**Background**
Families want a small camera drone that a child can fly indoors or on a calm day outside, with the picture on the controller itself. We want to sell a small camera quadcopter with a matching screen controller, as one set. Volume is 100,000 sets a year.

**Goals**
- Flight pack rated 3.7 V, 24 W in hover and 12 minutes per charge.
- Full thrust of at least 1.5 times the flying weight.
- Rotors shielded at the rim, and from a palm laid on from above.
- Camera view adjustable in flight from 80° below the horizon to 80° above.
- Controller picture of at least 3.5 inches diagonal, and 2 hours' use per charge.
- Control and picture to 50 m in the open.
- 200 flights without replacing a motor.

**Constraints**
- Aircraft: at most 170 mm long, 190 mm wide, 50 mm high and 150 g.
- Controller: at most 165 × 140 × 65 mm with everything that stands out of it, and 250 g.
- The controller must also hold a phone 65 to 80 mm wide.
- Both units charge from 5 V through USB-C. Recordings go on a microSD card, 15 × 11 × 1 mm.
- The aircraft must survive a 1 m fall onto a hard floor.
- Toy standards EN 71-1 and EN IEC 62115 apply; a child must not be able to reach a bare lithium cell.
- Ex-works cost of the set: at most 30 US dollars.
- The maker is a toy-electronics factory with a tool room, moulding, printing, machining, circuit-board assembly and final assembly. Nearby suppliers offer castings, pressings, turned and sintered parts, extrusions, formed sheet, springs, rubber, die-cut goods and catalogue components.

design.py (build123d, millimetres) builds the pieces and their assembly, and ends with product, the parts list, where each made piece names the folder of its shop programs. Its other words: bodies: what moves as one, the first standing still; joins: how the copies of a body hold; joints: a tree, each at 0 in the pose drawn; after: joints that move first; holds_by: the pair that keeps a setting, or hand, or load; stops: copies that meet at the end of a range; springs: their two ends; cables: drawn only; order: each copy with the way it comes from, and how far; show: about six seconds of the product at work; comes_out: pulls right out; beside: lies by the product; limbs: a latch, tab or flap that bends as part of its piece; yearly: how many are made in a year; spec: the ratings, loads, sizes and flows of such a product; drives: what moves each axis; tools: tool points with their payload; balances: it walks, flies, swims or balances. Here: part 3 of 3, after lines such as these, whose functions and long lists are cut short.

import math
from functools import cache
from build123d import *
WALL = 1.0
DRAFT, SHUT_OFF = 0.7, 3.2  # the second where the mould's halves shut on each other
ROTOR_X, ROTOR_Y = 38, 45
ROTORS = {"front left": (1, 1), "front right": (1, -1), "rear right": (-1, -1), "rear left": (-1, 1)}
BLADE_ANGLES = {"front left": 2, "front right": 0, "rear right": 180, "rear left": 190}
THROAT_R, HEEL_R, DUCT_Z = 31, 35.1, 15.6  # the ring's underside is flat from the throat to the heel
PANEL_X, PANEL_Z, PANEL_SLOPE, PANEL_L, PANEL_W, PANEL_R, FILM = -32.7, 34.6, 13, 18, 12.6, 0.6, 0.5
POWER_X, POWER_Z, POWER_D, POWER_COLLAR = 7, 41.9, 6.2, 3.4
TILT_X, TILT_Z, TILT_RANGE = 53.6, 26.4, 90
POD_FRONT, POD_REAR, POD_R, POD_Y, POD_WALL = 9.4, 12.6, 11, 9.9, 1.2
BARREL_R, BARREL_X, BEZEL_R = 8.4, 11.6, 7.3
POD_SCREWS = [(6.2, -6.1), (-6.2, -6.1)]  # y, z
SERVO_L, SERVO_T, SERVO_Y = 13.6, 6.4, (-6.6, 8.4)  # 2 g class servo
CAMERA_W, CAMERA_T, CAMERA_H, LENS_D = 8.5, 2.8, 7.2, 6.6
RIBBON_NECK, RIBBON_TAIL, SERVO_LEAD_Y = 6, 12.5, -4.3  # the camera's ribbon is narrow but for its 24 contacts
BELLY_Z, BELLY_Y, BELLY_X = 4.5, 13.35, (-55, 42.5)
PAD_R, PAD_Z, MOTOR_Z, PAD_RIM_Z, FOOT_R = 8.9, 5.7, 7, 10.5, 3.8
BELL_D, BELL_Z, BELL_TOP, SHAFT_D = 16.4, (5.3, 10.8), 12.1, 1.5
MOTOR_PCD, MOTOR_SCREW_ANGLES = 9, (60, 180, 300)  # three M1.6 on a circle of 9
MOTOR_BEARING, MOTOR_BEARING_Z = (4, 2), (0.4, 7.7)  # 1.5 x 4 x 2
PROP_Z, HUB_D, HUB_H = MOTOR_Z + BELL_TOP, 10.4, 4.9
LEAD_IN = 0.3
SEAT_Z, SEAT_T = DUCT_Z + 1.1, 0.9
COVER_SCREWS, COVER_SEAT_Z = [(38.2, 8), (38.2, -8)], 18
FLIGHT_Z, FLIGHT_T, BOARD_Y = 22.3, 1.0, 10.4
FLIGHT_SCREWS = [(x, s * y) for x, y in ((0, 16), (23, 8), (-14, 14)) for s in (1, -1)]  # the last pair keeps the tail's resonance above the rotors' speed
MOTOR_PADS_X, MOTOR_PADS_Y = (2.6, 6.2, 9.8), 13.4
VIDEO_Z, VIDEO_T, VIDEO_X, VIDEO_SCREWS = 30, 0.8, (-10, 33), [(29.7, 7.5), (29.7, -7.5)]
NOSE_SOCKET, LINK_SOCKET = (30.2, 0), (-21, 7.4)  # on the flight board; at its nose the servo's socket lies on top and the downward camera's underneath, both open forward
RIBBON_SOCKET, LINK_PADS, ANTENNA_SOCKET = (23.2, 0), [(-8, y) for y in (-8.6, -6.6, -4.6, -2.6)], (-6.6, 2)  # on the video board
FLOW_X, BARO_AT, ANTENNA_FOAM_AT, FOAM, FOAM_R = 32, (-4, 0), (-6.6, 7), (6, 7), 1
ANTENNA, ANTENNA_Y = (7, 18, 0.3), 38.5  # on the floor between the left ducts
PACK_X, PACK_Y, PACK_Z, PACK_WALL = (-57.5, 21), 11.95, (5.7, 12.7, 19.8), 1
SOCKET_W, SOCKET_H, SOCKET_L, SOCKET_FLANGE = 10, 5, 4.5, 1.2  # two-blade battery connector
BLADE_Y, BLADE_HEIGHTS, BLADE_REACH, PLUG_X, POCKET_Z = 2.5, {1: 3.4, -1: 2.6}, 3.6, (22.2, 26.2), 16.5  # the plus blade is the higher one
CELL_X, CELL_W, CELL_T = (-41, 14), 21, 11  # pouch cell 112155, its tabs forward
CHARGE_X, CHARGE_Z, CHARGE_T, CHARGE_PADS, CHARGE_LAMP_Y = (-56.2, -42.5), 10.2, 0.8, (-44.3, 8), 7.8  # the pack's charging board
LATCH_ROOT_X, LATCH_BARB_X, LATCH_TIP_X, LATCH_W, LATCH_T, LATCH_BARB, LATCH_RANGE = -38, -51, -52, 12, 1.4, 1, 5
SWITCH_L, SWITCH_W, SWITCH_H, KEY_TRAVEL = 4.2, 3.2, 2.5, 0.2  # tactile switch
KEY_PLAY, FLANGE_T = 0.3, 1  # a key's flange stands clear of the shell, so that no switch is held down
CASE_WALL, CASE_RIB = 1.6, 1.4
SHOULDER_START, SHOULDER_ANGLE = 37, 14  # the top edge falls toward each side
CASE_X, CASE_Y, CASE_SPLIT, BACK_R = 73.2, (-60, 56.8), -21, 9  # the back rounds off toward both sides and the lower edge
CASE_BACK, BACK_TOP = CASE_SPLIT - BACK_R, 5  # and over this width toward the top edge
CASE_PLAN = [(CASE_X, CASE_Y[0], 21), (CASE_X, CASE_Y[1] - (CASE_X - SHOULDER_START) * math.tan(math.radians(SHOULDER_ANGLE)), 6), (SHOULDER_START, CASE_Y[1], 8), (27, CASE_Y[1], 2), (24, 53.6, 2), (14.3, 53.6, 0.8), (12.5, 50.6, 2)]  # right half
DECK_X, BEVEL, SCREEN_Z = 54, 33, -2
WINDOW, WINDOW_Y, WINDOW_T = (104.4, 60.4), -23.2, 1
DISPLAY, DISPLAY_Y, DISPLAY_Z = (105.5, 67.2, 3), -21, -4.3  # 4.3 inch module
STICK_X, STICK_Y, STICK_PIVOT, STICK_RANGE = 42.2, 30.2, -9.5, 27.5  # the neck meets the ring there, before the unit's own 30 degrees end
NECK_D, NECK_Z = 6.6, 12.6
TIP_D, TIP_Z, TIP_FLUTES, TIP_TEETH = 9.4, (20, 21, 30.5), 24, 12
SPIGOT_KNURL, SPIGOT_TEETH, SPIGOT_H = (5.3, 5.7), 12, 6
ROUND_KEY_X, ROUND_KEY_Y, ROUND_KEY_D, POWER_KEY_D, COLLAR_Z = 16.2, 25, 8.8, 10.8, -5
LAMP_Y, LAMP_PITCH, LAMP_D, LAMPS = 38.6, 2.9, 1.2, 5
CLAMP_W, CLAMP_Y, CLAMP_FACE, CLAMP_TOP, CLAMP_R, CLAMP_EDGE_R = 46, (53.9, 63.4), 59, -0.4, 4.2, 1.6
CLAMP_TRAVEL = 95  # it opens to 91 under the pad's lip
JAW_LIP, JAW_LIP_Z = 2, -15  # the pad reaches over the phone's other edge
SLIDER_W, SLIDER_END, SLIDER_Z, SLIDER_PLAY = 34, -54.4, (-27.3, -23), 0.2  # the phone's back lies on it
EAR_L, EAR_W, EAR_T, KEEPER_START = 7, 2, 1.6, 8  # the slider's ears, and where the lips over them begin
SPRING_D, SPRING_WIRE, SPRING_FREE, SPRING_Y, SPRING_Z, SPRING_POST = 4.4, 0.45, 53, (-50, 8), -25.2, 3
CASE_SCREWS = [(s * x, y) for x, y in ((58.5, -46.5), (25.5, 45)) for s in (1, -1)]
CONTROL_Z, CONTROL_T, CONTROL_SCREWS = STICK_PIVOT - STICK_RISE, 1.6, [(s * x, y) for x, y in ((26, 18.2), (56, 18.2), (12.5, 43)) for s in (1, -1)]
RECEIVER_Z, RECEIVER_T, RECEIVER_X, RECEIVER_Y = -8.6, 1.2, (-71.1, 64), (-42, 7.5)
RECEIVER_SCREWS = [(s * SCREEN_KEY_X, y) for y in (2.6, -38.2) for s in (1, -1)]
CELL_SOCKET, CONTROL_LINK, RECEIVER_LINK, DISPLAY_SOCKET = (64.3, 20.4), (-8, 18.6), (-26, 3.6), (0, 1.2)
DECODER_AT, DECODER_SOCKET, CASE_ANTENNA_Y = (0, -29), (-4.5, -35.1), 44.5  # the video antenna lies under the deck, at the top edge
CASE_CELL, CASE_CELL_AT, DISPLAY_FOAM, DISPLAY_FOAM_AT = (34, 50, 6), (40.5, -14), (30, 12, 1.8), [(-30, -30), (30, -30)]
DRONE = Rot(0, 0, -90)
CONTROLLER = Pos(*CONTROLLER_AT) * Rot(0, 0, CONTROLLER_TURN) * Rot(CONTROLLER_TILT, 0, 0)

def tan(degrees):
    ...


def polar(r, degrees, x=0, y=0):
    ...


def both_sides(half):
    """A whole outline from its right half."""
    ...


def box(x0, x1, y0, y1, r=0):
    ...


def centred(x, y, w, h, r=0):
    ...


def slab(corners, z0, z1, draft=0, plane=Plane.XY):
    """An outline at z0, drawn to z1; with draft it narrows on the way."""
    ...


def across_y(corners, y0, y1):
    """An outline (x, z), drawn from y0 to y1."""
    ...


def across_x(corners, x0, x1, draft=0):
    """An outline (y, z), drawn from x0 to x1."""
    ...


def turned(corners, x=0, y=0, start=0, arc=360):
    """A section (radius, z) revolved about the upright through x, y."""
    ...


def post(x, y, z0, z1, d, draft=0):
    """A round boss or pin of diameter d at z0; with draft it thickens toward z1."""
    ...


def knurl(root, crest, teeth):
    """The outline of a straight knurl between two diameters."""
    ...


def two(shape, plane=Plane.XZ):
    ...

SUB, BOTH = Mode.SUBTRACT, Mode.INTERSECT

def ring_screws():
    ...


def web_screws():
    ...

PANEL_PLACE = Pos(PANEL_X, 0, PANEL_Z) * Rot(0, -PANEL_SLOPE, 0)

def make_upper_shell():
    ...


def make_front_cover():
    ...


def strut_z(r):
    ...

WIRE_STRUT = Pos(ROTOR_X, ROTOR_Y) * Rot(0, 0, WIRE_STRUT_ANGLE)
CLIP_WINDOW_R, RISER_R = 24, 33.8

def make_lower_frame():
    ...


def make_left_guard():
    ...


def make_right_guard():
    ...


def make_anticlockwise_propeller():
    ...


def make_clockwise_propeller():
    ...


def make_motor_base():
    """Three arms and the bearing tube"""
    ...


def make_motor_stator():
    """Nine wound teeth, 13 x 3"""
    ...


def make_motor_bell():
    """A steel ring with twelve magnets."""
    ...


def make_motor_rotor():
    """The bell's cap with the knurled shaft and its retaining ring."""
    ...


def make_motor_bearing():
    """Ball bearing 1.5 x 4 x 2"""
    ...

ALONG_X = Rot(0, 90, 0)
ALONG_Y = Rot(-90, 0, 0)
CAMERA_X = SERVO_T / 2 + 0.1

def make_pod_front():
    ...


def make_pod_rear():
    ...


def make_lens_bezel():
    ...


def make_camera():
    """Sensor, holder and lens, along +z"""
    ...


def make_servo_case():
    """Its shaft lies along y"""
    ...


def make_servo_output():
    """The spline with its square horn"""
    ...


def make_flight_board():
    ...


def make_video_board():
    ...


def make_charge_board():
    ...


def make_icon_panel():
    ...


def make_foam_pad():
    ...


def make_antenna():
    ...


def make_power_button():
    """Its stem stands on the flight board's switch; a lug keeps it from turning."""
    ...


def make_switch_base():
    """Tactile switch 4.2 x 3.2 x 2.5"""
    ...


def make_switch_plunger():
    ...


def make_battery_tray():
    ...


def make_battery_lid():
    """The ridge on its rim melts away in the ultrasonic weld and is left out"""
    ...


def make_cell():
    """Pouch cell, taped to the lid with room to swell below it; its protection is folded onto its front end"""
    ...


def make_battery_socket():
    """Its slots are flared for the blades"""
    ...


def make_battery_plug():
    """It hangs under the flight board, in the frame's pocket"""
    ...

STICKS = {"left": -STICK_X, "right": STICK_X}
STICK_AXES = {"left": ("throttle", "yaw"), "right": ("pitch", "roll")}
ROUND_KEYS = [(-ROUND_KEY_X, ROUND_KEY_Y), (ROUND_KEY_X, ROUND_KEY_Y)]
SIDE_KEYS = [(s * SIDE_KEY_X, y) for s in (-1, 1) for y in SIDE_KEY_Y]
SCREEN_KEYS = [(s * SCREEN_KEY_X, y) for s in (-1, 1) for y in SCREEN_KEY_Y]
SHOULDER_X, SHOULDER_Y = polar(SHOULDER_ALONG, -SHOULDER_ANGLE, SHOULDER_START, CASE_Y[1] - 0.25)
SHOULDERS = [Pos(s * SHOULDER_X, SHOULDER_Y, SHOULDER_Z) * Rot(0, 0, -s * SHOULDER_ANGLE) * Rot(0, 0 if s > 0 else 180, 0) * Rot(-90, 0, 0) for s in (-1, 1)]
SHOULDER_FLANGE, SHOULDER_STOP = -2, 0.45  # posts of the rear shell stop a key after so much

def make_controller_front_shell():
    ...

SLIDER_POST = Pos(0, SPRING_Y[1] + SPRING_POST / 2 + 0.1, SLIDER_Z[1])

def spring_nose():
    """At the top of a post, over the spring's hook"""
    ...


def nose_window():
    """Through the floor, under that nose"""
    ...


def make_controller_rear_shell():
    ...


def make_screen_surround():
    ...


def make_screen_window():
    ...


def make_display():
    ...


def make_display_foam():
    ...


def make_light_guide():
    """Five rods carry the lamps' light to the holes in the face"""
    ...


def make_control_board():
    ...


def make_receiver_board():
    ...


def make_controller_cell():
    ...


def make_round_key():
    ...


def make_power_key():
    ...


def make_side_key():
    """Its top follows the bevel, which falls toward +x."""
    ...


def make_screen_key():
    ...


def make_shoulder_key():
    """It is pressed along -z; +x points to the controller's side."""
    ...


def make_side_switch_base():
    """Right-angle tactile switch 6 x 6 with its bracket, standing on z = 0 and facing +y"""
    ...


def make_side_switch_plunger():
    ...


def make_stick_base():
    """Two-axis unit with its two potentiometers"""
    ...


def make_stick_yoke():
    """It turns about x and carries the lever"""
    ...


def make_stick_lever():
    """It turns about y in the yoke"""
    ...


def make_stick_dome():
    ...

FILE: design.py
@cache
def make_stick_tip():
    foot, shoulder, top = TIP_Z
    bore, floor = SPIGOT_KNURL[1] / 2 - 0.1, foot + SPIGOT_H + 0.2
    with BuildPart() as tip:
        add(slab(knurl(TIP_D - 0.7, TIP_D, TIP_FLUTES), shoulder, top - 1, DRAFT))
        add(turned([(0, foot), (NECK_D / 2 + 0.4, foot), (TIP_D / 2 - 0.5, shoulder), (0, shoulder)]))
        with PolarLocations(3.5, TIP_TEETH):
            add(slab(centred(0, 0, 1.4, 1.3), top - 1, top, 12))
        add(turned([(0, floor + 1.1), (2.55, floor + 1.1), (2.65, top), (0, top)]), mode=SUB)
        add(turned([(0, foot), (bore + LEAD_IN, foot), (bore, foot + LEAD_IN), (bore - 0.08, floor), (0, floor)]), mode=SUB)
    return tip.part


# ---------------------------------------------------------------- phone clamp
PAD_PLAN = both_sides([(12.1, CASE_PLAN[-1][1] + 0.3, 1.6), (13.9, CLAMP_Y[0] + 0.1), (16, CLAMP_Y[0] + 0.1), (14.8, CLAMP_FACE, 0.6)])


@cache
def make_phone_clamp():
    low, high = SLIDER_Z
    half, (near, far) = SLIDER_W / 2, CLAMP_Y
    head = both_sides([(15, CLAMP_FACE), (16.6, near), (CLAMP_W / 2 + 2, near), (CLAMP_W / 2 + 2, far)])
    with BuildPart() as channel:
        add(slab(box(1.4 - half, half - 1.4, SLIDER_END + 1.6, 50, 1), low + 1.5, high + 1, -DRAFT))
        fillet(channel.edges().group_by(Axis.Z)[0], 0.7)
    # the head is cored out from behind
    with BuildPart() as coring:
        add(slab(box(-14.5, 14.5, 51.4, far - 1.8, 1), low, high - 1.5, DRAFT))
        add(two(slab([(17.8, near + 1.4, 1), (CLAMP_W / 2 - 1.4, near + 1.4, 1.2), (CLAMP_W / 2 - 1.4, far - 1.4, 1.2), (16, far - 1.4, 1)], low, CLAMP_TOP - 2.8, DRAFT), Plane.YZ))
        fillet([e for level in coring.edges().filter_by(Plane.XY).group_by(Axis.Z)[1:] for e in level], 0.6)
    with BuildPart() as clamp:
        add(slab(head, low, CLAMP_TOP + 1, DRAFT))
        add(across_y(both_sides([(CLAMP_W / 2, low), (CLAMP_W / 2 - (CLAMP_TOP - low) * tan(DRAFT), CLAMP_TOP, CLAMP_R)]), near - 1, far + 1), mode=BOTH)
        fillet([e for e in clamp.edges() if e.center().Y > far - 1 and e.center().Z > low + 1], CLAMP_EDGE_R)
        chamfer([e for e in clamp.edges() if e.center().Y < CLAMP_FACE + 0.6 and e.center().Z > low + 1 and (e.bounding_box().min.Z > CLAMP_TOP - CLAMP_R - 0.1 or abs(e.center().X) > CLAMP_W / 2 - 1)], 0.4)
        # the slider, a channel with an ear on each side and the spring's post
        add(slab(box(-half, half, SLIDER_END, CLAMP_FACE + 1), low, high, DRAFT))
        add(across_x([(SLIDER_END + 0.1, low), (SLIDER_END + EAR_L, low), (SLIDER_END + EAR_L, low + 0.9), (SLIDER_END + EAR_L - 1.5, low + EAR_T), (SLIDER_END + 0.1, low + EAR_T)], -half - EAR_W, half + EAR_W))
        add(channel.part, mode=SUB)
        add(slab(box(-SPRING_D / 2 - 0.6, SPRING_D / 2 + 0.6, SLIDER_END - 1, SPRING_Y[1]), low - 1, high + 1, -DRAFT), mode=SUB)
        add([post(*SLIDER_POST.position, low + 1, SPRING_POST, DRAFT), SLIDER_POST * spring_nose()])
        add([coring.part, SLIDER_POST * nose_window()], mode=SUB)
    return clamp.part


def under_pad_lip():
    face = box(-20, 20, 40, PAD_PLAN[0][1] + JAW_LIP + 0.15)
    return slab(face, JAW_LIP_Z, JAW_LIP_Z + JAW_LIP + 0.5, 45) + slab(face, JAW_LIP_Z, SLIDER_Z[1], -DRAFT)


def make_clamp_pad():
    with BuildPart() as pad:
        add(slab(PAD_PLAN, SLIDER_Z[1], CLAMP_TOP - 0.8, DRAFT))
        add(under_pad_lip(), mode=SUB)
        add(slab(box(-12, 12, PAD_PLAN[0][1] + JAW_LIP + 1.7, CLAMP_FACE - 1.4, 0.5), SLIDER_Z[1], CLAMP_TOP - 3, DRAFT), mode=SUB)
    return pad.part


def make_clamp_spring():
    with BuildPart() as spring:
        add(turned(box(SPRING_D / 2 - SPRING_WIRE, SPRING_D / 2, 0, SPRING_Y[1] - SPRING_Y[0])))
    return spring.part


# ---------------------------------------------------------------- screws
def pan_screw(d, length, head, high, point):
    with BuildPart() as screw:
        add(turned([(0, -length), (d / 2 - point[0], -length), (d / 2, point[1] - length), (d / 2, 0), (head / 2, 0), (head / 2, 0.55 * high), (0.35 * head, high), (0, high)]))
        add([slab(centred(0, 0, *size), 0.4 * high, high) for size in ((0.55 * head, 0.14 * head), (0.14 * head, 0.55 * head))], mode=SUB)
    return screw.part


def make_shell_screw():
    return pan_screw(1.4, 5, 2.7, 1.15, (0.55, 1.1))


def make_duct_screw():
    return pan_screw(1.4, 4, 2.7, 1.15, (0.55, 1.1))


def make_motor_screw():
    """It carries a threadlocking patch"""
    return pan_screw(1.6, 3, 3.2, 1.3, (0.2, 0.2))


def make_case_screw():
    return pan_screw(2, 6, 3.8, 1.65, (0.8, 1.6))


# ---------------------------------------------------------------- places
FLIP = Rot(180, 0, 0)
POD = DRONE * Pos(TILT_X, 0, TILT_Z)
MOTORS = [DRONE * Pos(a * ROTOR_X, b * ROTOR_Y, MOTOR_Z) * Rot(0, 0, turn) for (a, b), turn in zip(ROTORS.values(), (0, 0, 180, 180))]
PROPELLERS = [DRONE * Pos(a * ROTOR_X, b * ROTOR_Y, PROP_Z) * Rot(0, 0, BLADE_ANGLES[name]) for name, (a, b) in ROTORS.items()]
PIVOTS = [CONTROLLER * Pos(x, STICK_Y, STICK_PIVOT) for x in STICKS.values()]
SWITCHES = [DRONE * Pos(POWER_X, 0, FLIGHT_Z + FLIGHT_T)] + [CONTROLLER * Pos(x, y, CONTROL_Z) for x, y in [(0, ROUND_KEY_Y)] + ROUND_KEYS + SIDE_KEYS] + [CONTROLLER * Pos(x, y, RECEIVER_Z) for x, y in SCREEN_KEYS]
SIDE_SWITCHES = [CONTROLLER * Pos(s * SHOULDER_X, SHOULDER_Y, CONTROL_Z) * Rot(0, 0, -s * SHOULDER_ANGLE) * Pos(0, SHOULDER_FLANGE - FLANGE_T) for s in (-1, 1)]
SHELL_SCREWS = ([DRONE * Pos(x, y, COVER_SEAT_Z) * FLIP for x, y in COVER_SCREWS]
                + [DRONE * Pos(x, y, FLIGHT_Z + FLIGHT_T) for x, y in FLIGHT_SCREWS] + [DRONE * Pos(x, y, VIDEO_Z + VIDEO_T) for x, y in VIDEO_SCREWS]
                + [POD * Pos(-WALL, y, z) * Rot(0, -90, 0) for y, z in POD_SCREWS])

CASE_SCREW_PLACES = [CONTROLLER * Pos(x, y, z) * FLIP for spots, z in ((CASE_SCREWS, CASE_SPLIT - 0.9), (CONTROL_SCREWS, CONTROL_Z - CONTROL_T), (RECEIVER_SCREWS, RECEIVER_Z - RECEIVER_T)) for x, y in spots]

if __name__ == "__main__":
    base, stator, bell, rotor, bearing = make_motor_base(), make_motor_stator(), make_motor_bell(), make_motor_rotor(), make_motor_bearing()
    clockwise, anticlockwise = make_clockwise_propeller(), make_anticlockwise_propeller()
    camera, foam, antenna, switch, plunger = make_camera(), make_foam_pad(), make_antenna(), make_switch_base(), make_switch_plunger()
    shell_screw, motor_screw, case_screw = make_shell_screw(), make_motor_screw(), make_case_screw()
    duct_screw, side_switch, side_plunger = make_duct_screw(), make_side_switch_base(), make_side_switch_plunger()
    stick, yoke, lever, dome, tip = make_stick_base(), make_stick_yoke(), make_stick_lever(), make_stick_dome(), make_stick_tip()
    small_key, side_key, screen_key, shoulder_key, display_foam = make_round_key(), make_side_key(), make_screen_key(), make_shoulder_key(), make_display_foam()
    assembly = Compound(children=[
        DRONE * make_lower_frame(),  # Lower frame-1
        DRONE * make_upper_shell(),  # Upper shell-1
        DRONE * make_front_cover(),  # Front cover-1
        DRONE * make_left_guard(),  # Left guard-1
        DRONE * make_right_guard(),  # Right guard-1
        DRONE * PANEL_PLACE * Pos(0, 0, -FILM) * make_icon_panel(),  # Icon panel-1
        SWITCHES[0] * Pos(0, 0, SWITCH_H) * make_power_button(),  # Power button-1
        *[place * base for place in MOTORS],  # Motor base
        *[place * stator for place in MOTORS],  # Motor stator
        *[place * bell for place in MOTORS],  # Motor bell
        *[place * rotor for place in MOTORS],  # Motor rotor
        *[place * Pos(0, 0, z) * bearing for place in MOTORS for z in MOTOR_BEARING_Z],  # Motor bearing
        *[place * Pos(*polar(MOTOR_PCD / 2, t), PAD_Z - MOTOR_Z) * FLIP * motor_screw for place in MOTORS for t in MOTOR_SCREW_ANGLES],  # Motor screw
        *[place * clockwise for place in PROPELLERS[0::2]],  # Clockwise propeller
        *[place * anticlockwise for place in PROPELLERS[1::2]],  # Anticlockwise propeller
        POD * make_pod_front(),  # Pod front-1
        POD * make_pod_rear(),  # Pod rear-1
        POD * Pos(BARREL_X - 1, 0, 0) * ALONG_X * make_lens_bezel(),  # Lens bezel-1
        POD * Pos(CAMERA_X, 0, 0) * ALONG_X * camera,  # Front camera-1
        POD * make_servo_case(),  # Servo case-1
        POD * make_servo_output(),  # Servo output-1
        DRONE * Pos(FLOW_X, 0, BELLY_Z + WALL + CAMERA_H) * FLIP * camera,  # Downward camera-1
        DRONE * Pos(0, 0, FLIGHT_Z) * make_flight_board(),  # Flight board-1
        DRONE * Pos(0, 0, VIDEO_Z) * make_video_board(),  # Video board-1
        DRONE * Pos(*BARO_AT, VIDEO_Z) * FLIP * foam,  # Foam pad-1
        DRONE * Pos(*ANTENNA_FOAM_AT, VIDEO_Z + VIDEO_T) * foam,  # Foam pad-2
        DRONE * Pos(0, ANTENNA_Y, DUCT_Z + WALL) * antenna,  # Video antenna-1
        DRONE * make_battery_plug(),  # Battery plug-1
        DRONE * make_battery_tray(),  # Battery tray-1
        DRONE * make_battery_lid(),  # Battery lid-1
        DRONE * make_cell(),  # Flight cell-1
        DRONE * make_battery_socket(),  # Battery socket-1
        DRONE * Pos(0, 0, CHARGE_Z) * make_charge_board(),  # Charge board-1
        *[place * shell_screw for place in SHELL_SCREWS],  # Shell screw
        *[DRONE * Pos(x, y, SEAT_Z) * FLIP * duct_screw for x, y in ring_screws() + web_screws()],  # Duct screw
        *[place * switch for place in SWITCHES],  # Switch base
        *[place * plunger for place in SWITCHES],  # Switch plunger
        CONTROLLER * make_controller_front_shell(),  # Controller front shell-1
        CONTROLLER * make_controller_rear_shell(),  # Controller rear shell-1
        CONTROLLER * make_screen_surround(),  # Screen surround-1
        CONTROLLER * Pos(0, WINDOW_Y, SCREEN_Z - WINDOW_T) * make_screen_window(),  # Screen window-1
        CONTROLLER * Pos(0, DISPLAY_Y, DISPLAY_Z) * make_display(),  # Display-1
        *[CONTROLLER * Pos(x, y, RECEIVER_Z) * display_foam for x, y in DISPLAY_FOAM_AT],  # Display foam
        CONTROLLER * Pos(0, 0, CONTROL_Z - CONTROL_T) * make_control_board(),  # Control board-1
        CONTROLLER * Pos(0, 0, RECEIVER_Z - RECEIVER_T) * make_receiver_board(),  # Receiver board-1
        CONTROLLER * Pos(*CASE_CELL_AT, CASE_BACK + CASE_WALL) * make_controller_cell(),  # Controller cell-1
        CONTROLLER * Pos(0, CASE_ANTENNA_Y, -CASE_WALL) * Rot(0, 0, 90) * FLIP * antenna,  # Video antenna-2
        CONTROLLER * Pos(0, LAMP_Y) * make_light_guide(),  # Light guide-1
        CONTROLLER * Pos(0, ROUND_KEY_Y) * make_power_key(),  # Power key-1
        *[CONTROLLER * Pos(x, y) * small_key for x, y in ROUND_KEYS],  # Round key
        *[CONTROLLER * Pos(x, y) * Rot(0, 0, 0 if x > 0 else 180) * side_key for x, y in SIDE_KEYS],  # Side key
        *[CONTROLLER * Pos(x, y) * screen_key for x, y in SCREEN_KEYS],  # Screen key
        *[CONTROLLER * place * shoulder_key for place in SHOULDERS],  # Shoulder key
        *[place * side_switch for place in SIDE_SWITCHES],  # Side switch base
        *[place * side_plunger for place in SIDE_SWITCHES],  # Side switch plunger
        *[place * stick for place in PIVOTS],  # Stick base
        *[place * yoke for place in PIVOTS],  # Stick yoke
        *[place * lever for place in PIVOTS],  # Stick lever
        *[place * dome for place in PIVOTS],  # Stick dome
        *[place * tip for place in PIVOTS],  # Stick tip
        CONTROLLER * make_phone_clamp(),  # Phone clamp-1
        CONTROLLER * make_clamp_pad(),  # Clamp pad-1
        CONTROLLER * Pos(0, SPRING_Y[0], SPRING_Z) * ALONG_Y * make_clamp_spring(),  # Clamp spring-1
        *[place * case_screw for place in CASE_SCREW_PLACES],  # Case screw
    ])


# ---------------------------------------------------------------- the product
LIGHT, GREY, DARK, BLACK = "#d6d2cc plastic", "#b3b0ac plastic", "#4a4643 plastic", "#1e1e1f plastic"
MOTOR = "brushless outrunner motor 1303, 9000 KV, 3.7 V, 3.5 A, with knurled shaft"
SERVO = "micro servo 2 g, 3.7 V, 0.03 N m, 180 degrees"
SWITCH = "tactile switch 4.2 x 3.2 x 2.5, 1.6 N, with return spring"
SIDE_SWITCH = "right-angle tactile switch 6 x 6 with bracket legs, 1.6 N, with return spring"
STICK = "two-axis joystick unit 13 mm, 10 k, 30 degrees each way, spring centred"


def made(name, material, finish, **more):
    return {name: {"folder": name.lower().replace(" ", "_"), "material": material, "finish": finish, **more}}


def bought(name, what, material, finish, grams, **more):
    return {name: {"bought": what, "material": material, "finish": finish, "grams": grams, **more}}


pieces = {
    **made("Lower frame", "ABS", LIGHT), **made("Upper shell", "ABS", LIGHT), **made("Front cover", "ABS", LIGHT),
    **made("Left guard", "PP", LIGHT), **made("Right guard", "PP", LIGHT),
    **made("Icon panel", "PC", DARK), **made("Power button", "ABS", LIGHT),
    **made("Clockwise propeller", "PA6", "#2c2a29 plastic"), **made("Anticlockwise propeller", "PA6", "#2c2a29 plastic"),
    **made("Pod front", "ABS", LIGHT), **made("Pod rear", "ABS", LIGHT), **made("Lens bezel", "ABS", BLACK),
    **made("Flight board", "FR4", "green"), **made("Video board", "FR4", "blue"), **made("Foam pad", "foam", "black foam"),
    **made("Battery tray", "ABS", LIGHT), **made("Battery lid", "ABS", LIGHT), **made("Charge board", "FR4", "green"),
    **bought("Motor base", MOTOR, "aluminium", "black paint", 0.7, threads=[{"male": False, "d": 1.6, "pitch": 0.35, "from": [*polar(MOTOR_PCD / 2, t), 0], "to": [*polar(MOTOR_PCD / 2, t), 2.2]} for t in MOTOR_SCREW_ANGLES]),
    **bought("Motor stator", MOTOR, "copper", "copper", 2.3), **bought("Motor bell", MOTOR, "steel", "steel", 2),
    **bought("Motor rotor", MOTOR, "aluminium", "black paint", 0.7), **bought("Motor bearing", MOTOR, "steel", "steel", 0.1),
    **bought("Front camera", "camera module 720p, 2.8 V, with 24-way ribbon necked to 6 mm", "glass", "#141a22 plastic", 0.8),
    **bought("Downward camera", "optical flow camera module, 3.3 V, with lead and plug", "glass", "#141a22 plastic", 0.8),
    **bought("Video antenna", "self-adhesive 2.4 GHz antenna with coaxial lead and U.FL plug", "copper", "black plastic", 0.3),
    **bought("Servo case", SERVO, "ABS", BLACK, 1.8), **bought("Servo output", SERVO, "acetal (POM)", "white plastic", 0.1),
    **bought("Flight cell", "lithium polymer cell 112155, 3.7 V 1300 mAh 15 C, with protection and thermistor", "aluminium", "aluminium", 29),
    **bought("Battery socket", "polarised two-blade battery socket 20 A", "PA6", BLACK, 0.6), **bought("Battery plug", "polarised two-blade battery plug 20 A, for a circuit board", "PA6", BLACK, 0.9),
    **bought("Switch base", SWITCH, "PA6", "steel", 0.05), **bought("Switch plunger", SWITCH, "PA6", BLACK, 0.01),
    **bought("Side switch base", SIDE_SWITCH, "PA6", "steel", 0.3), **bought("Side switch plunger", SIDE_SWITCH, "PA6", BLACK, 0.02),
    "Shell screw": {"bought": "TAPPING 1.4x5"}, "Duct screw": {"bought": "TAPPING 1.4x4"}, "Motor screw": {"bought": "ISO7045 M1.6x3"}, "Case screw": {"bought": "TAPPING 2x6"},
    **made("Controller front shell", "ABS", GREY), **made("Controller rear shell", "ABS", GREY), **made("Screen surround", "ABS", "#bfbcb8 plastic"),
    **made("Screen window", "acrylic", "clear"), **made("Light guide", "PC", "clear"), **made("Display foam", "foam", "black foam"),
    **made("Control board", "FR4", "black"), **made("Receiver board", "FR4", "green"),
    **made("Power key", "ABS", DARK), **made("Round key", "ABS", DARK), **made("Side key", "ABS", GREY), **made("Screen key", "ABS", GREY), **made("Shoulder key", "ABS", GREY),
    **made("Stick dome", "ABS", BLACK), **made("Stick tip", "ABS", BLACK),
    **made("Phone clamp", "ABS", DARK), **made("Clamp pad", "TPU", DARK), **made("Clamp spring", "spring steel", "steel"),
    **bought("Display", "colour LCD 4.3 inch, 480 x 272, 40-way ribbon, 3.3 V", "glass", "#15171a plastic", 45),
    **bought("Controller cell", "lithium polymer cell 603450, 3.7 V 1200 mAh, with protection, thermistor and JST PH plug", "aluminium", "aluminium", 22),
    **bought("Stick base", STICK, "PA6", "steel", 4), **bought("Stick yoke", STICK, "acetal (POM)", "white plastic", 0.4), **bought("Stick lever", STICK, "acetal (POM)", BLACK, 0.3),
}


def at(place, x=0, y=0, z=0):
    return [round(v, 3) for v in (place * Pos(x, y, z)).position]


def way(place, x, y, z):
    return [round(b - a, 5) for a, b in zip(place.position, (place * Pos(x, y, z)).position)]


def some(name, first, last):
    return [f"{name}-{k}" for k in range(first, last + 1)]


def put(copies, direction, travel=45):
    return {"put": [copies] if isinstance(copies, str) else copies, "from": direction, "travel": travel}


def lead(d, finish, *runs):
    """Each run: a body, its frame and points in that frame."""
    points = [(body, Vector(at(place, *p))) for body, place, *spots in runs for p in spots]
    near = [(points[max(k - 1, 0)][1], points[min(k + 1, len(points) - 1)][1]) for k in range(len(points))]
    return {"d": d, "finish": finish, "through": [[body, list(p), list((b - a).normalized())] for (body, p), (a, b) in zip(points, near)]}


UP, DOWN, FORE, AFT = [0, 0, 1], [0, 0, -1], way(DRONE, 1, 0, 0), way(DRONE, -1, 0, 0)
FACE, BACK, TOP = way(CONTROLLER, 0, 0, 1), way(CONTROLLER, 0, 0, -1), way(CONTROLLER, 0, 1, 0)
ROTOR_NAMES = [f"{name} rotor" for name in ROTORS]
PROPELLER_COPIES = ["Clockwise propeller-1", "Anticlockwise propeller-1", "Clockwise propeller-2", "Anticlockwise propeller-2"]
KEY_COPIES = ["Power button-1", "Power key-1", *some("Round key", 1, 2), *some("Side key", 1, 4), *some("Screen key", 1, 6), *some("Shoulder key", 1, 2)]
KEY_SWITCHES = [(f"Switch base-{k}", f"Switch plunger-{k}") for k in range(1, 15)] + [(f"Side switch base-{k}", f"Side switch plunger-{k}") for k in (1, 2)]
KEYS = [(key.lower().replace("-", " "), key, *switch, place) for key, switch, place in zip(KEY_COPIES, KEY_SWITCHES, SWITCHES + [p * ALONG_Y for p in SIDE_SWITCHES])]


FLIGHT_TOP, VIDEO_TOP, PACK_SEAM = FLIGHT_Z + FLIGHT_T, VIDEO_Z + VIDEO_T, PACK_Z[1]


def motor_leads():
    """Three phases from each stator, along its strut, round the flight board's edge and onto its pads from above"""
    leads = []
    for a, b in ROTORS.values():
        for k, pad in enumerate(MOTOR_PADS_X):
            side, y = (1 - k) * 0.8, MOTOR_PADS_Y - (2 - k) * 0.8
            channel = [(r, strut_z(r) - 1.6) for r in (16, CLIP_WINDOW_R, THROAT_R - 1)]
            run = [(5.6, MOTOR_Z + 4.2), (6.7, MOTOR_Z + 1), (7.4, MOTOR_Z - 0.3), (9.6, strut_z(9.6) - 2), *channel, (RISER_R - 0.8, DUCT_Z - 0.4), (RISER_R + 0.1, DUCT_Z + WALL + 0.3)]
            rise = [(14.4 + side, y + 4.5, 18.8), (13.8, y + 1.2, 21.4), (13.2, y, 24.4)] if a > 0 else [(16.8 + side, y + 4.5, 18.8), (18.2, y + 1, 21.6), (17.2, y, 24.6), (14.5, y, 25.3)]
            points = [at(WIRE_STRUT, r, side, z) for r, z in run] + rise + [(pad + 1.5, y, 24.9), (pad, MOTOR_PADS_Y, FLIGHT_TOP)]
            leads.append(lead(0.7, ("red plastic", "black plastic", "blue plastic")[k], ("airframe", DRONE, *[(a * x, b * y, z) for x, y, z in points])))
    return leads


RECEIVER_UNDER, CONTROL_UNDER = RECEIVER_Z - RECEIVER_T, CONTROL_Z - CONTROL_T
LINK_ROUTE = [  # x, y, z and how far the six wires have turned: the sockets face opposite ways, and the lead joins pin 1 to pin 1
    (*CONTROL_LINK, CONTROL_Z + 1, 0),
    (CONTROL_LINK[0], CONTROL_LINK[1] - 2, -10.5, 0),
    (CONTROL_LINK[0] - 0.5, 11, -14, 0),
    (CONTROL_LINK[0] - 3.5, 5, -16, 45),
    (RECEIVER_LINK[0] + 8, 2.5, -17.5, 90),
    (RECEIVER_LINK[0] + 1.5, 2.8, -17.5, 135),
    (*RECEIVER_LINK, RECEIVER_UNDER - 1, 180),
]
CASE_CELL_END, CASE_CELL_MIDDLE = CASE_CELL_AT[1] - CASE_CELL[1] / 2, CASE_BACK + CASE_WALL + CASE_CELL[2] / 2

product = {
    "name": "Ducted camera quadcopter with screen controller",
    "yearly": 100000,
    "balances": True,
    "beside": ["Controller rear shell-1"],
    "pieces": pieces,
    "bodies": {
        "airframe": ["Lower frame-1"],
        **{name: [f"Motor bell-{k}", f"Motor rotor-{k}", PROPELLER_COPIES[k - 1]] for k, name in enumerate(ROTOR_NAMES, 1)},
        "camera pod": ["Pod front-1", "Pod rear-1", "Lens bezel-1", "Front camera-1", "Servo case-1", *some("Shell screw", 11, 12)],
        "battery": ["Battery tray-1", "Battery lid-1", "Flight cell-1", "Battery socket-1", "Charge board-1"],
        **{f"{side} yoke": [f"Stick yoke-{k}"] for k, side in enumerate(STICKS, 1)},
        **{f"{side} stick": [f"Stick lever-{k}", f"Stick dome-{k}", f"Stick tip-{k}"] for k, side in enumerate(STICKS, 1)},
        "phone clamp": ["Phone clamp-1", "Clamp pad-1"],
        **{name: [key, plunger] for name, key, _, plunger, _ in KEYS},
    },
    "joins": [
        *[[f"{side} guard-1", "Upper shell-1", "snap"] for side in ("Left", "Right")],
        *[[propeller, f"Motor rotor-{k}", "press"] for k, propeller in enumerate(PROPELLER_COPIES, 1)],
        ["Icon panel-1", "Upper shell-1", "glue"], ["Lens bezel-1", "Pod front-1", "glue"], ["Front camera-1", "Pod front-1", "glue"], ["Downward camera-1", "Lower frame-1", "glue"],
        ["Video antenna-1", "Lower frame-1", "glue"], ["Video antenna-2", "Controller front shell-1", "glue"],
        # the first pad is stuck under the video board; its bare face lies on the barometer, whose port stays open
        ["Foam pad-1", "Video board-1", "glue"], ["Foam pad-2", "Video board-1", "glue"], ["Battery plug-1", "Flight board-1", "solder"],
        ["Battery lid-1", "Battery tray-1", "weld"], ["Flight cell-1", "Battery lid-1", "glue"],
        ["Switch base-1", "Flight board-1", "solder"],
        *[[copy, "Control board-1", "solder"] for copy in some("Switch base", 2, 8) + some("Side switch base", 1, 2) + some("Stick base", 1, 2)],
        *[[copy, "Receiver board-1", "solder"] for copy in some("Switch base", 9, 14)],
        *[[f"Stick {a}-{k}", f"Stick {b}-{k}", "press"] for k in (1, 2) for a, b in (("dome", "lever"), ("tip", "dome"))],
        ["Screen surround-1", "Controller front shell-1", "glue"], ["Screen window-1", "Screen surround-1", "glue"], ["Light guide-1", "Controller front shell-1", "glue"],
        *[[f"Display foam-{k}", "Receiver board-1", "glue"] for k in (1, 2)],
        ["Controller cell-1", "Controller rear shell-1", "glue"], ["Clamp pad-1", "Phone clamp-1", "glue"],
    ],
    "joints": [
        *[{"name": name, "type": "hinge", "on": "airframe", "moves": name, "at": at(place, 0, 0, BELL_TOP), "axis": UP} for name, place in zip(ROTOR_NAMES, MOTORS)],
        {"name": "camera tilt", "type": "hinge", "on": "airframe", "moves": "camera pod", "at": at(POD), "axis": way(POD, 0, -1, 0), "range": [-TILT_RANGE, TILT_RANGE]},
        {"name": "battery", "type": "slide", "on": "airframe", "moves": "battery", "at": at(DRONE, -20, 0, PACK_SEAM), "axis": AFT, "range": [0, 80], "comes_out": True, "after": {"battery latch": LATCH_RANGE}, "holds_by": ["Battery tray-1", "Lower frame-1"]},
        *[{"name": f"{name} stick", "type": "hinge", "on": on, "moves": moves, "at": at(place), "axis": way(place, *axis), "range": [-STICK_RANGE, STICK_RANGE], "holds_by": [f"Stick {part}-{k}" for part in parts]}
          for k, (side, place) in enumerate(zip(STICKS, PIVOTS), 1)
          for name, on, moves, axis, parts in zip(STICK_AXES[side], ("airframe", f"{side} yoke"), (f"{side} yoke", f"{side} stick"), ((-1, 0, 0), (0, 1, 0)), (("yoke", "base"), ("lever", "yoke")))],
        {"name": "phone clamp", "type": "slide", "on": "airframe", "moves": "phone clamp", "at": at(CONTROLLER, 0, 30, SPRING_Z), "axis": TOP, "range": [0, CLAMP_TRAVEL]},
        *[{"name": name, "type": "slide", "on": "airframe", "moves": name, "at": at(place), "axis": way(place, 0, 0, -1), "range": [0, KEY_TRAVEL], "holds_by": [plunger, base]} for name, _, base, plunger, place in KEYS],
    ],
    "limbs": [{"name": "battery latch", "of": "Battery tray-1", "box": [[LATCH_TIP_X - 0.5, -LATCH_W / 2 - 0.5, 4], [LATCH_ROOT_X, LATCH_W / 2 + 0.5, CHARGE_Z - 0.5]], "at": at(DRONE, LATCH_ROOT_X, 0, PACK_Z[0] + LATCH_T / 2), "axis": way(DRONE, 0, 1, 0), "range": [0, LATCH_RANGE]}],
    "stops": [
        {"joint": "phone clamp", "at": CLAMP_TRAVEL, "between": ["Phone clamp-1", "Controller rear shell-1"]},
        {"joint": "battery", "at": 0, "between": ["Battery tray-1", "Lower frame-1"]},
        {"joint": "battery latch", "at": LATCH_RANGE, "between": ["battery latch", "Charge board-1"]},
        *[{"joint": f"{axis} stick", "at": s * STICK_RANGE, "between": [f"Stick dome-{k}", "Controller front shell-1"]} for k, side in enumerate(STICKS, 1) for axis in STICK_AXES[side] for s in (1, -1)],
    ],
    "springs": [{"copy": "Clamp spring-1", "from": ["airframe", at(CONTROLLER, 0, SPRING_Y[0], SPRING_Z)], "to": ["phone clamp", at(CONTROLLER, 0, SPRING_Y[1], SPRING_Z)]}],
    # A rotor lifts its 32 g at about 18,000 rpm with 2 mN m, and 56 g at 23,800 rpm with the motor's 3.5 mN m and 3.5 A.
    # Its driver times the commutation and holds it to that speed, so a fresh cell overloads neither motor nor plug.
    "drives": [
        *[{"joint": name, "by": [f"Motor stator-{k}", f"Motor bell-{k}"], "rated": 0.002, "peak": 0.0035, "speed": 23800 * 6} for k, name in enumerate(ROTOR_NAMES, 1)],
        {"joint": "camera tilt", "by": ["Servo output-1", "Servo case-1"], "rated": 0.01, "peak": 0.03, "speed": 90},
    ],
    "tools": [{"on": "Front camera-1", "at": at(POD, BARREL_X), "payload_kg": 0}],
    # Aircraft: VBAT, 3.7 V from the flight cell through the blade plug, 6.5 A in hover and 15 A at peak.
    #   Each motor: three transistor pairs and their controller on the flight board, three soldered leads, 3.5 A; no brake, no encoder (back EMF).
    #   Tilt servo: VBAT through a switching transistor and one pulse output of the flight processor, three-way lead, 0.3 A.
    #   3.3 V, 0.15 A, from the flight board's regulator: processor, gyro, barometer, radio, and the downward camera by its four-way lead.
    #   Video board: VBAT through a switching transistor and a serial pair by four wires, 0.4 A; its 3.3, 2.8 and 1.5 V feed the front camera by the ribbon; antenna by its coaxial lead.
    #   The power button wakes the processor, which closes those two transistors; on a press, or after two minutes without flight, it opens them and puts the 3.3 V parts to sleep.
    #   It cuts the drives on a press, a stall or a stop command. On a lost link or a low cell it hovers by barometer and downward camera, and then lands.
    #   The pod's ribbon and the servo's lead leave its back and hang in loops behind it, with slack for the whole tilt; the antenna's lead is held under a foam pad.
    #   Pack: the cell's protection feeds the blade socket by two short leads; USB-C, 5 V, charges it with 0.28 A through the charging board and two thin leads.
    # Controller: 3.7 V from its cell, 0.5 A, by a plug to the control board (sticks, nine keys, radio, sounder, five lamps, the cell's voltage), and by six wires to the
    #   receiver board (charger and USB-C, Wi-Fi decoder, card slot, six keys), whose 3.3 V and backlight feed the display by its ribbon; antenna by its coaxial lead.
    #   Its power key or the charger wakes the control processor, which shows the cell's level, feeds the sticks and enables the receiver board's regulator.
    "cables": [
        *motor_leads(),
        lead(0.3, "orange plastic", ("camera pod", POD, (CAMERA_X + 0.2, 0, CAMERA_W / 2), (1.8, 0, 5.2), (-4, 0, 4.5), (-10, 0, 4), (-12.4, 0, 4.3)),
             ("airframe", DRONE, (40.2, 0, 32.6), (40.5, 0, 36), (40, 0, 39.5), (37, 0, 41.1), (30, 0, 41.1), (28.2, 0, 39), (30.5, 0, 35.6), (31.8, 0, 33.4), (30.2, 0, VIDEO_TOP + 1), (RIBBON_SOCKET[0] + 3, 0, VIDEO_TOP + 0.8))),
        lead(0.6, "brown plastic", ("camera pod", POD, (SERVO_T / 2 - SERVO_L, SERVO_LEAD_Y, 0.6), (-POD_REAR, SERVO_LEAD_Y, 0)),
             ("airframe", DRONE, *[(x, SERVO_LEAD_Y, z) for x, z in ((39.9, 23.8), (40.1, 18), (39.5, 14.8), (37.2, 14), (35.7, 16.5))], (36.6, -3.2, 20.8), (36.8, -1.4, 23.4), (35.2, -0.1, FLIGHT_TOP + 1.5), (NOSE_SOCKET[0] + 2, 0, FLIGHT_TOP + 1.5))),
        lead(0.6, "white plastic", ("airframe", DRONE, (FLOW_X, 2, BELLY_Z + WALL + CAMERA_H), (FLOW_X + 0.9, 2, 15), (36, 2, 16.4), (37.6, 1.4, 18.7), (35.8, 0.3, FLIGHT_Z - 1.5), (NOSE_SOCKET[0] + 2, 0, FLIGHT_Z - 1.5))),
        *[lead(0.6, f"{colour} plastic", ("airframe", DRONE, (LINK_SOCKET[0] + k - 1.5, LINK_SOCKET[1], FLIGHT_TOP + 1), (LINK_SOCKET[0] + k - 1.5, LINK_SOCKET[1], FLIGHT_TOP + 6.5), (LINK_SOCKET[0] + k - 0.5, LINK_SOCKET[1] - 2.5, 32.6), (-16 + k / 2, y / 2 + 2, 33.6), (x - 2.5, y, 33.6), (x, y, VIDEO_TOP)))
          for k, ((x, y), colour) in enumerate(zip(LINK_PADS, ("red", "black", "orange", "blue")))],
        lead(0.8, "grey plastic", ("airframe", DRONE, (*ANTENNA_SOCKET, VIDEO_TOP + 0.6), (ANTENNA_FOAM_AT[0], ANTENNA_FOAM_AT[1] - 2.5, VIDEO_TOP + 0.45), (ANTENNA_FOAM_AT[0], ANTENNA_FOAM_AT[1] + 2.2, VIDEO_TOP + 0.45), (-6.3, 11.8, 29.6), (-5.6, 12.7, 26.8), (-4.6, 15, 25.2), (-3.6, 18, 24.5), (-3.6, 21.5, 22.5), (-3.6, 26, 19.8), (-2.4, 29.5, 18), (0, ANTENNA_Y - 6, DUCT_Z + WALL + ANTENNA[2] + 0.3))),
        *[lead(1.8, f"{colour} plastic", ("battery", DRONE, (CELL_X[1], s * BLADE_Y, PACK_SEAM), (PACK_X[1] - SOCKET_L, s * BLADE_Y, PACK_SEAM))) for s, colour in ((1, "red"), (-1, "black"))],
        *[lead(0.8, f"{colour} plastic", ("battery", DRONE, *[(x, s * y, z) for x, y, z in ((*CHARGE_PADS, CHARGE_Z), (-44.1, 9, 8.5), (-42.4, 10, 7.5), (-38, 10.1, 7.4), (-14, 10.1, 7.4), (9, 10.1, 7.4), (CELL_X[1] - 1, 9.6, 8.1))]))
          for s, colour in ((1, "red"), (-1, "black"))],
        *[lead(1, f"{colour} plastic", ("airframe", CONTROLLER, *[(x + s, CASE_CELL_END + y, CASE_CELL_MIDDLE + z) for x, y, z in ((53, 0, 0), (53, -3, 1), (53, -3.6, 4.4), (53.5, 0, 6.4), (58, 12, 6))],
                                     (65 + s, -12, -20.6), (CELL_SOCKET[0] + s, 8, CONTROL_UNDER - 3), (CELL_SOCKET[0] + s, CELL_SOCKET[1] - 4, CONTROL_UNDER - 3))) for s, colour in ((1, "red"), (-1, "black"))],
        lead(0.8, "grey plastic", ("airframe", CONTROLLER, (*DECODER_SOCKET, RECEIVER_UNDER - 2.4), (0, -31, -13.6), (8, -12, -14.2), (8, 12, -13.8), (8, 30, -11), (8, 39, -5), (6, CASE_ANTENNA_Y, -CASE_WALL - ANTENNA[2] - 0.3))),
        *[lead(0.7, f"{colour} plastic", ("airframe", CONTROLLER, *[(*polar(k, -turn, x, y), z) for x, y, z, turn in LINK_ROUTE]))
          for k, colour in zip((-2.5, -1.5, -0.5, 0.5, 1.5, 2.5), ("red", "black", "orange", "blue", "white", "green"))],
        lead(0.3, "orange plastic", ("airframe", CONTROLLER, (0, 11, DISPLAY_Z - DISPLAY[2]), (0, 11, -9), (0, 8.5, -10.8), (*DISPLAY_SOCKET, RECEIVER_UNDER - 0.8))),
    ],
    # The motor leads are soldered from above once the flight board is screwed down; the video board's lead and the antenna are plugged in before the upper shell goes on.
    # The shell lies upside down with the button in its collar, and the frame is lowered into it; its four spigots locate it, and the screws go in from the top.
    # With the front cover still off, the pod's ribbon and the servo's plug go into sockets that face the open nose.
    # The controller's cell is plugged in while the back lies beside the front shell.
    "order": [
        {"put": ["Lower frame-1"]},
        *[put([f"Motor {part}-{k}" for part in ("base", "stator", "bell", "rotor")] + some("Motor bearing", 2 * k - 1, 2 * k), UP) for k in range(1, 5)],
        put(some("Motor screw", 1, 12), DOWN, 15),
        put(["Downward camera-1", "Video antenna-1"], UP),
        {"group": "flight electronics", "steps": [{"put": ["Flight board-1"]}, put(list(KEY_SWITCHES[0]), UP), put("Battery plug-1", DOWN)]},
        put("@flight electronics", UP), put(some("Shell screw", 3, 8), UP),
        {"group": "video electronics", "steps": [{"put": ["Video board-1"]}, put("Foam pad-1", DOWN)]},
        put("@video electronics", UP), put(some("Shell screw", 9, 10), UP), put("Foam pad-2", UP),
        {"group": "top", "steps": [{"put": ["Upper shell-1"]}, put("Power button-1", DOWN)]},
        put("@top", UP), put(some("Duct screw", 1, 12), DOWN, 25),
        {"group": "pod", "steps": [{"put": ["Pod front-1"]}, put("Front camera-1", AFT), put(["Servo case-1", "Servo output-1"], AFT), put("Pod rear-1", AFT), put(some("Shell screw", 11, 12), AFT), put("Lens bezel-1", FORE)]},
        put("@pod", UP), put("Front cover-1", UP), put(some("Shell screw", 1, 2), DOWN, 30), put("Icon panel-1", UP),
        put(PROPELLER_COPIES, UP), put(["Left guard-1", "Right guard-1"], UP),
        {"group": "pack", "steps": [{"put": ["Battery lid-1"]}, put("Flight cell-1", DOWN), put(["Battery socket-1", "Charge board-1"], DOWN), put("Battery tray-1", DOWN)]},
        put("@pack", AFT, 100),
        {"group": "control electronics", "steps": [
            {"put": ["Control board-1"]}, *[put(list(switch), FACE) for switch in KEY_SWITCHES[1:8] + KEY_SWITCHES[14:]],
            *[put([f"Stick {part}-{k}" for part in ("base", "yoke", "lever")], FACE) for k in (1, 2)], put(some("Stick dome", 1, 2), FACE)]},
        {"group": "receiver electronics", "steps": [{"put": ["Receiver board-1"]}, *[put(list(switch), FACE) for switch in KEY_SWITCHES[8:14]], put(some("Display foam", 1, 2), FACE)]},
        {"group": "clamp", "steps": [{"put": ["Phone clamp-1"]}, put("Clamp pad-1", FACE)]},
        {"group": "back", "steps": [{"put": ["Controller rear shell-1"]}, put("Controller cell-1", FACE), put("@clamp", FACE), put("Clamp spring-1", FACE)]},
        {"group": "controller", "steps": [
            {"put": ["Controller front shell-1"]}, put("Screen surround-1", FACE), put(["Display-1", "Video antenna-2", "Light guide-1"], BACK), put("Screen window-1", FACE),
            *[{"put": [f"Shoulder key-{k}"], "path": [way(CONTROLLER * place, 0, 0, -7.2), way(CONTROLLER, 0, 0, -40)]} for k, place in enumerate(SHOULDERS, 1)],
            put(KEY_COPIES[1:14], BACK), {"put": ["@receiver electronics"], "path": [way(CONTROLLER, 1.6, 0, 0), way(CONTROLLER, 0, 0, -40)]}, put(some("Case screw", 11, 14), BACK), put("@control electronics", BACK), put(some("Case screw", 5, 10), BACK),
            put("@back", BACK), put(some("Case screw", 1, 4), BACK), put(some("Stick tip", 1, 2), FACE)]},
        put("@controller", UP, 80),
    ],
    "show": [
        {"move": {"power button 1": KEY_TRAVEL, "power key 1": KEY_TRAVEL}, "seconds": 0.3},
        {"move": {"power button 1": 0, "power key 1": 0, "throttle stick": 22, **{name: 360 * (-1) ** k for k, name in enumerate(ROTOR_NAMES, 1)}}, "seconds": 1},
        {"move": {"throttle stick": 0, "roll stick": 22, "camera tilt": -TILT_RANGE, **{name: 1800 * (-1) ** k for k, name in enumerate(ROTOR_NAMES, 1)}}, "seconds": 1.5, "steady": True},
        {"move": {"roll stick": -22, "camera tilt": TILT_RANGE, **{name: 3960 * (-1) ** k for k, name in enumerate(ROTOR_NAMES, 1)}}, "seconds": 2, "steady": True},
        {"move": {"roll stick": 0, "camera tilt": 0, **{name: 5040 * (-1) ** k for k, name in enumerate(ROTOR_NAMES, 1)}}, "seconds": 1.3},
    ],
    "spec": {"grams": 340, "volts": 3.7, "watts": 24, "run_hours": 0.2},
}
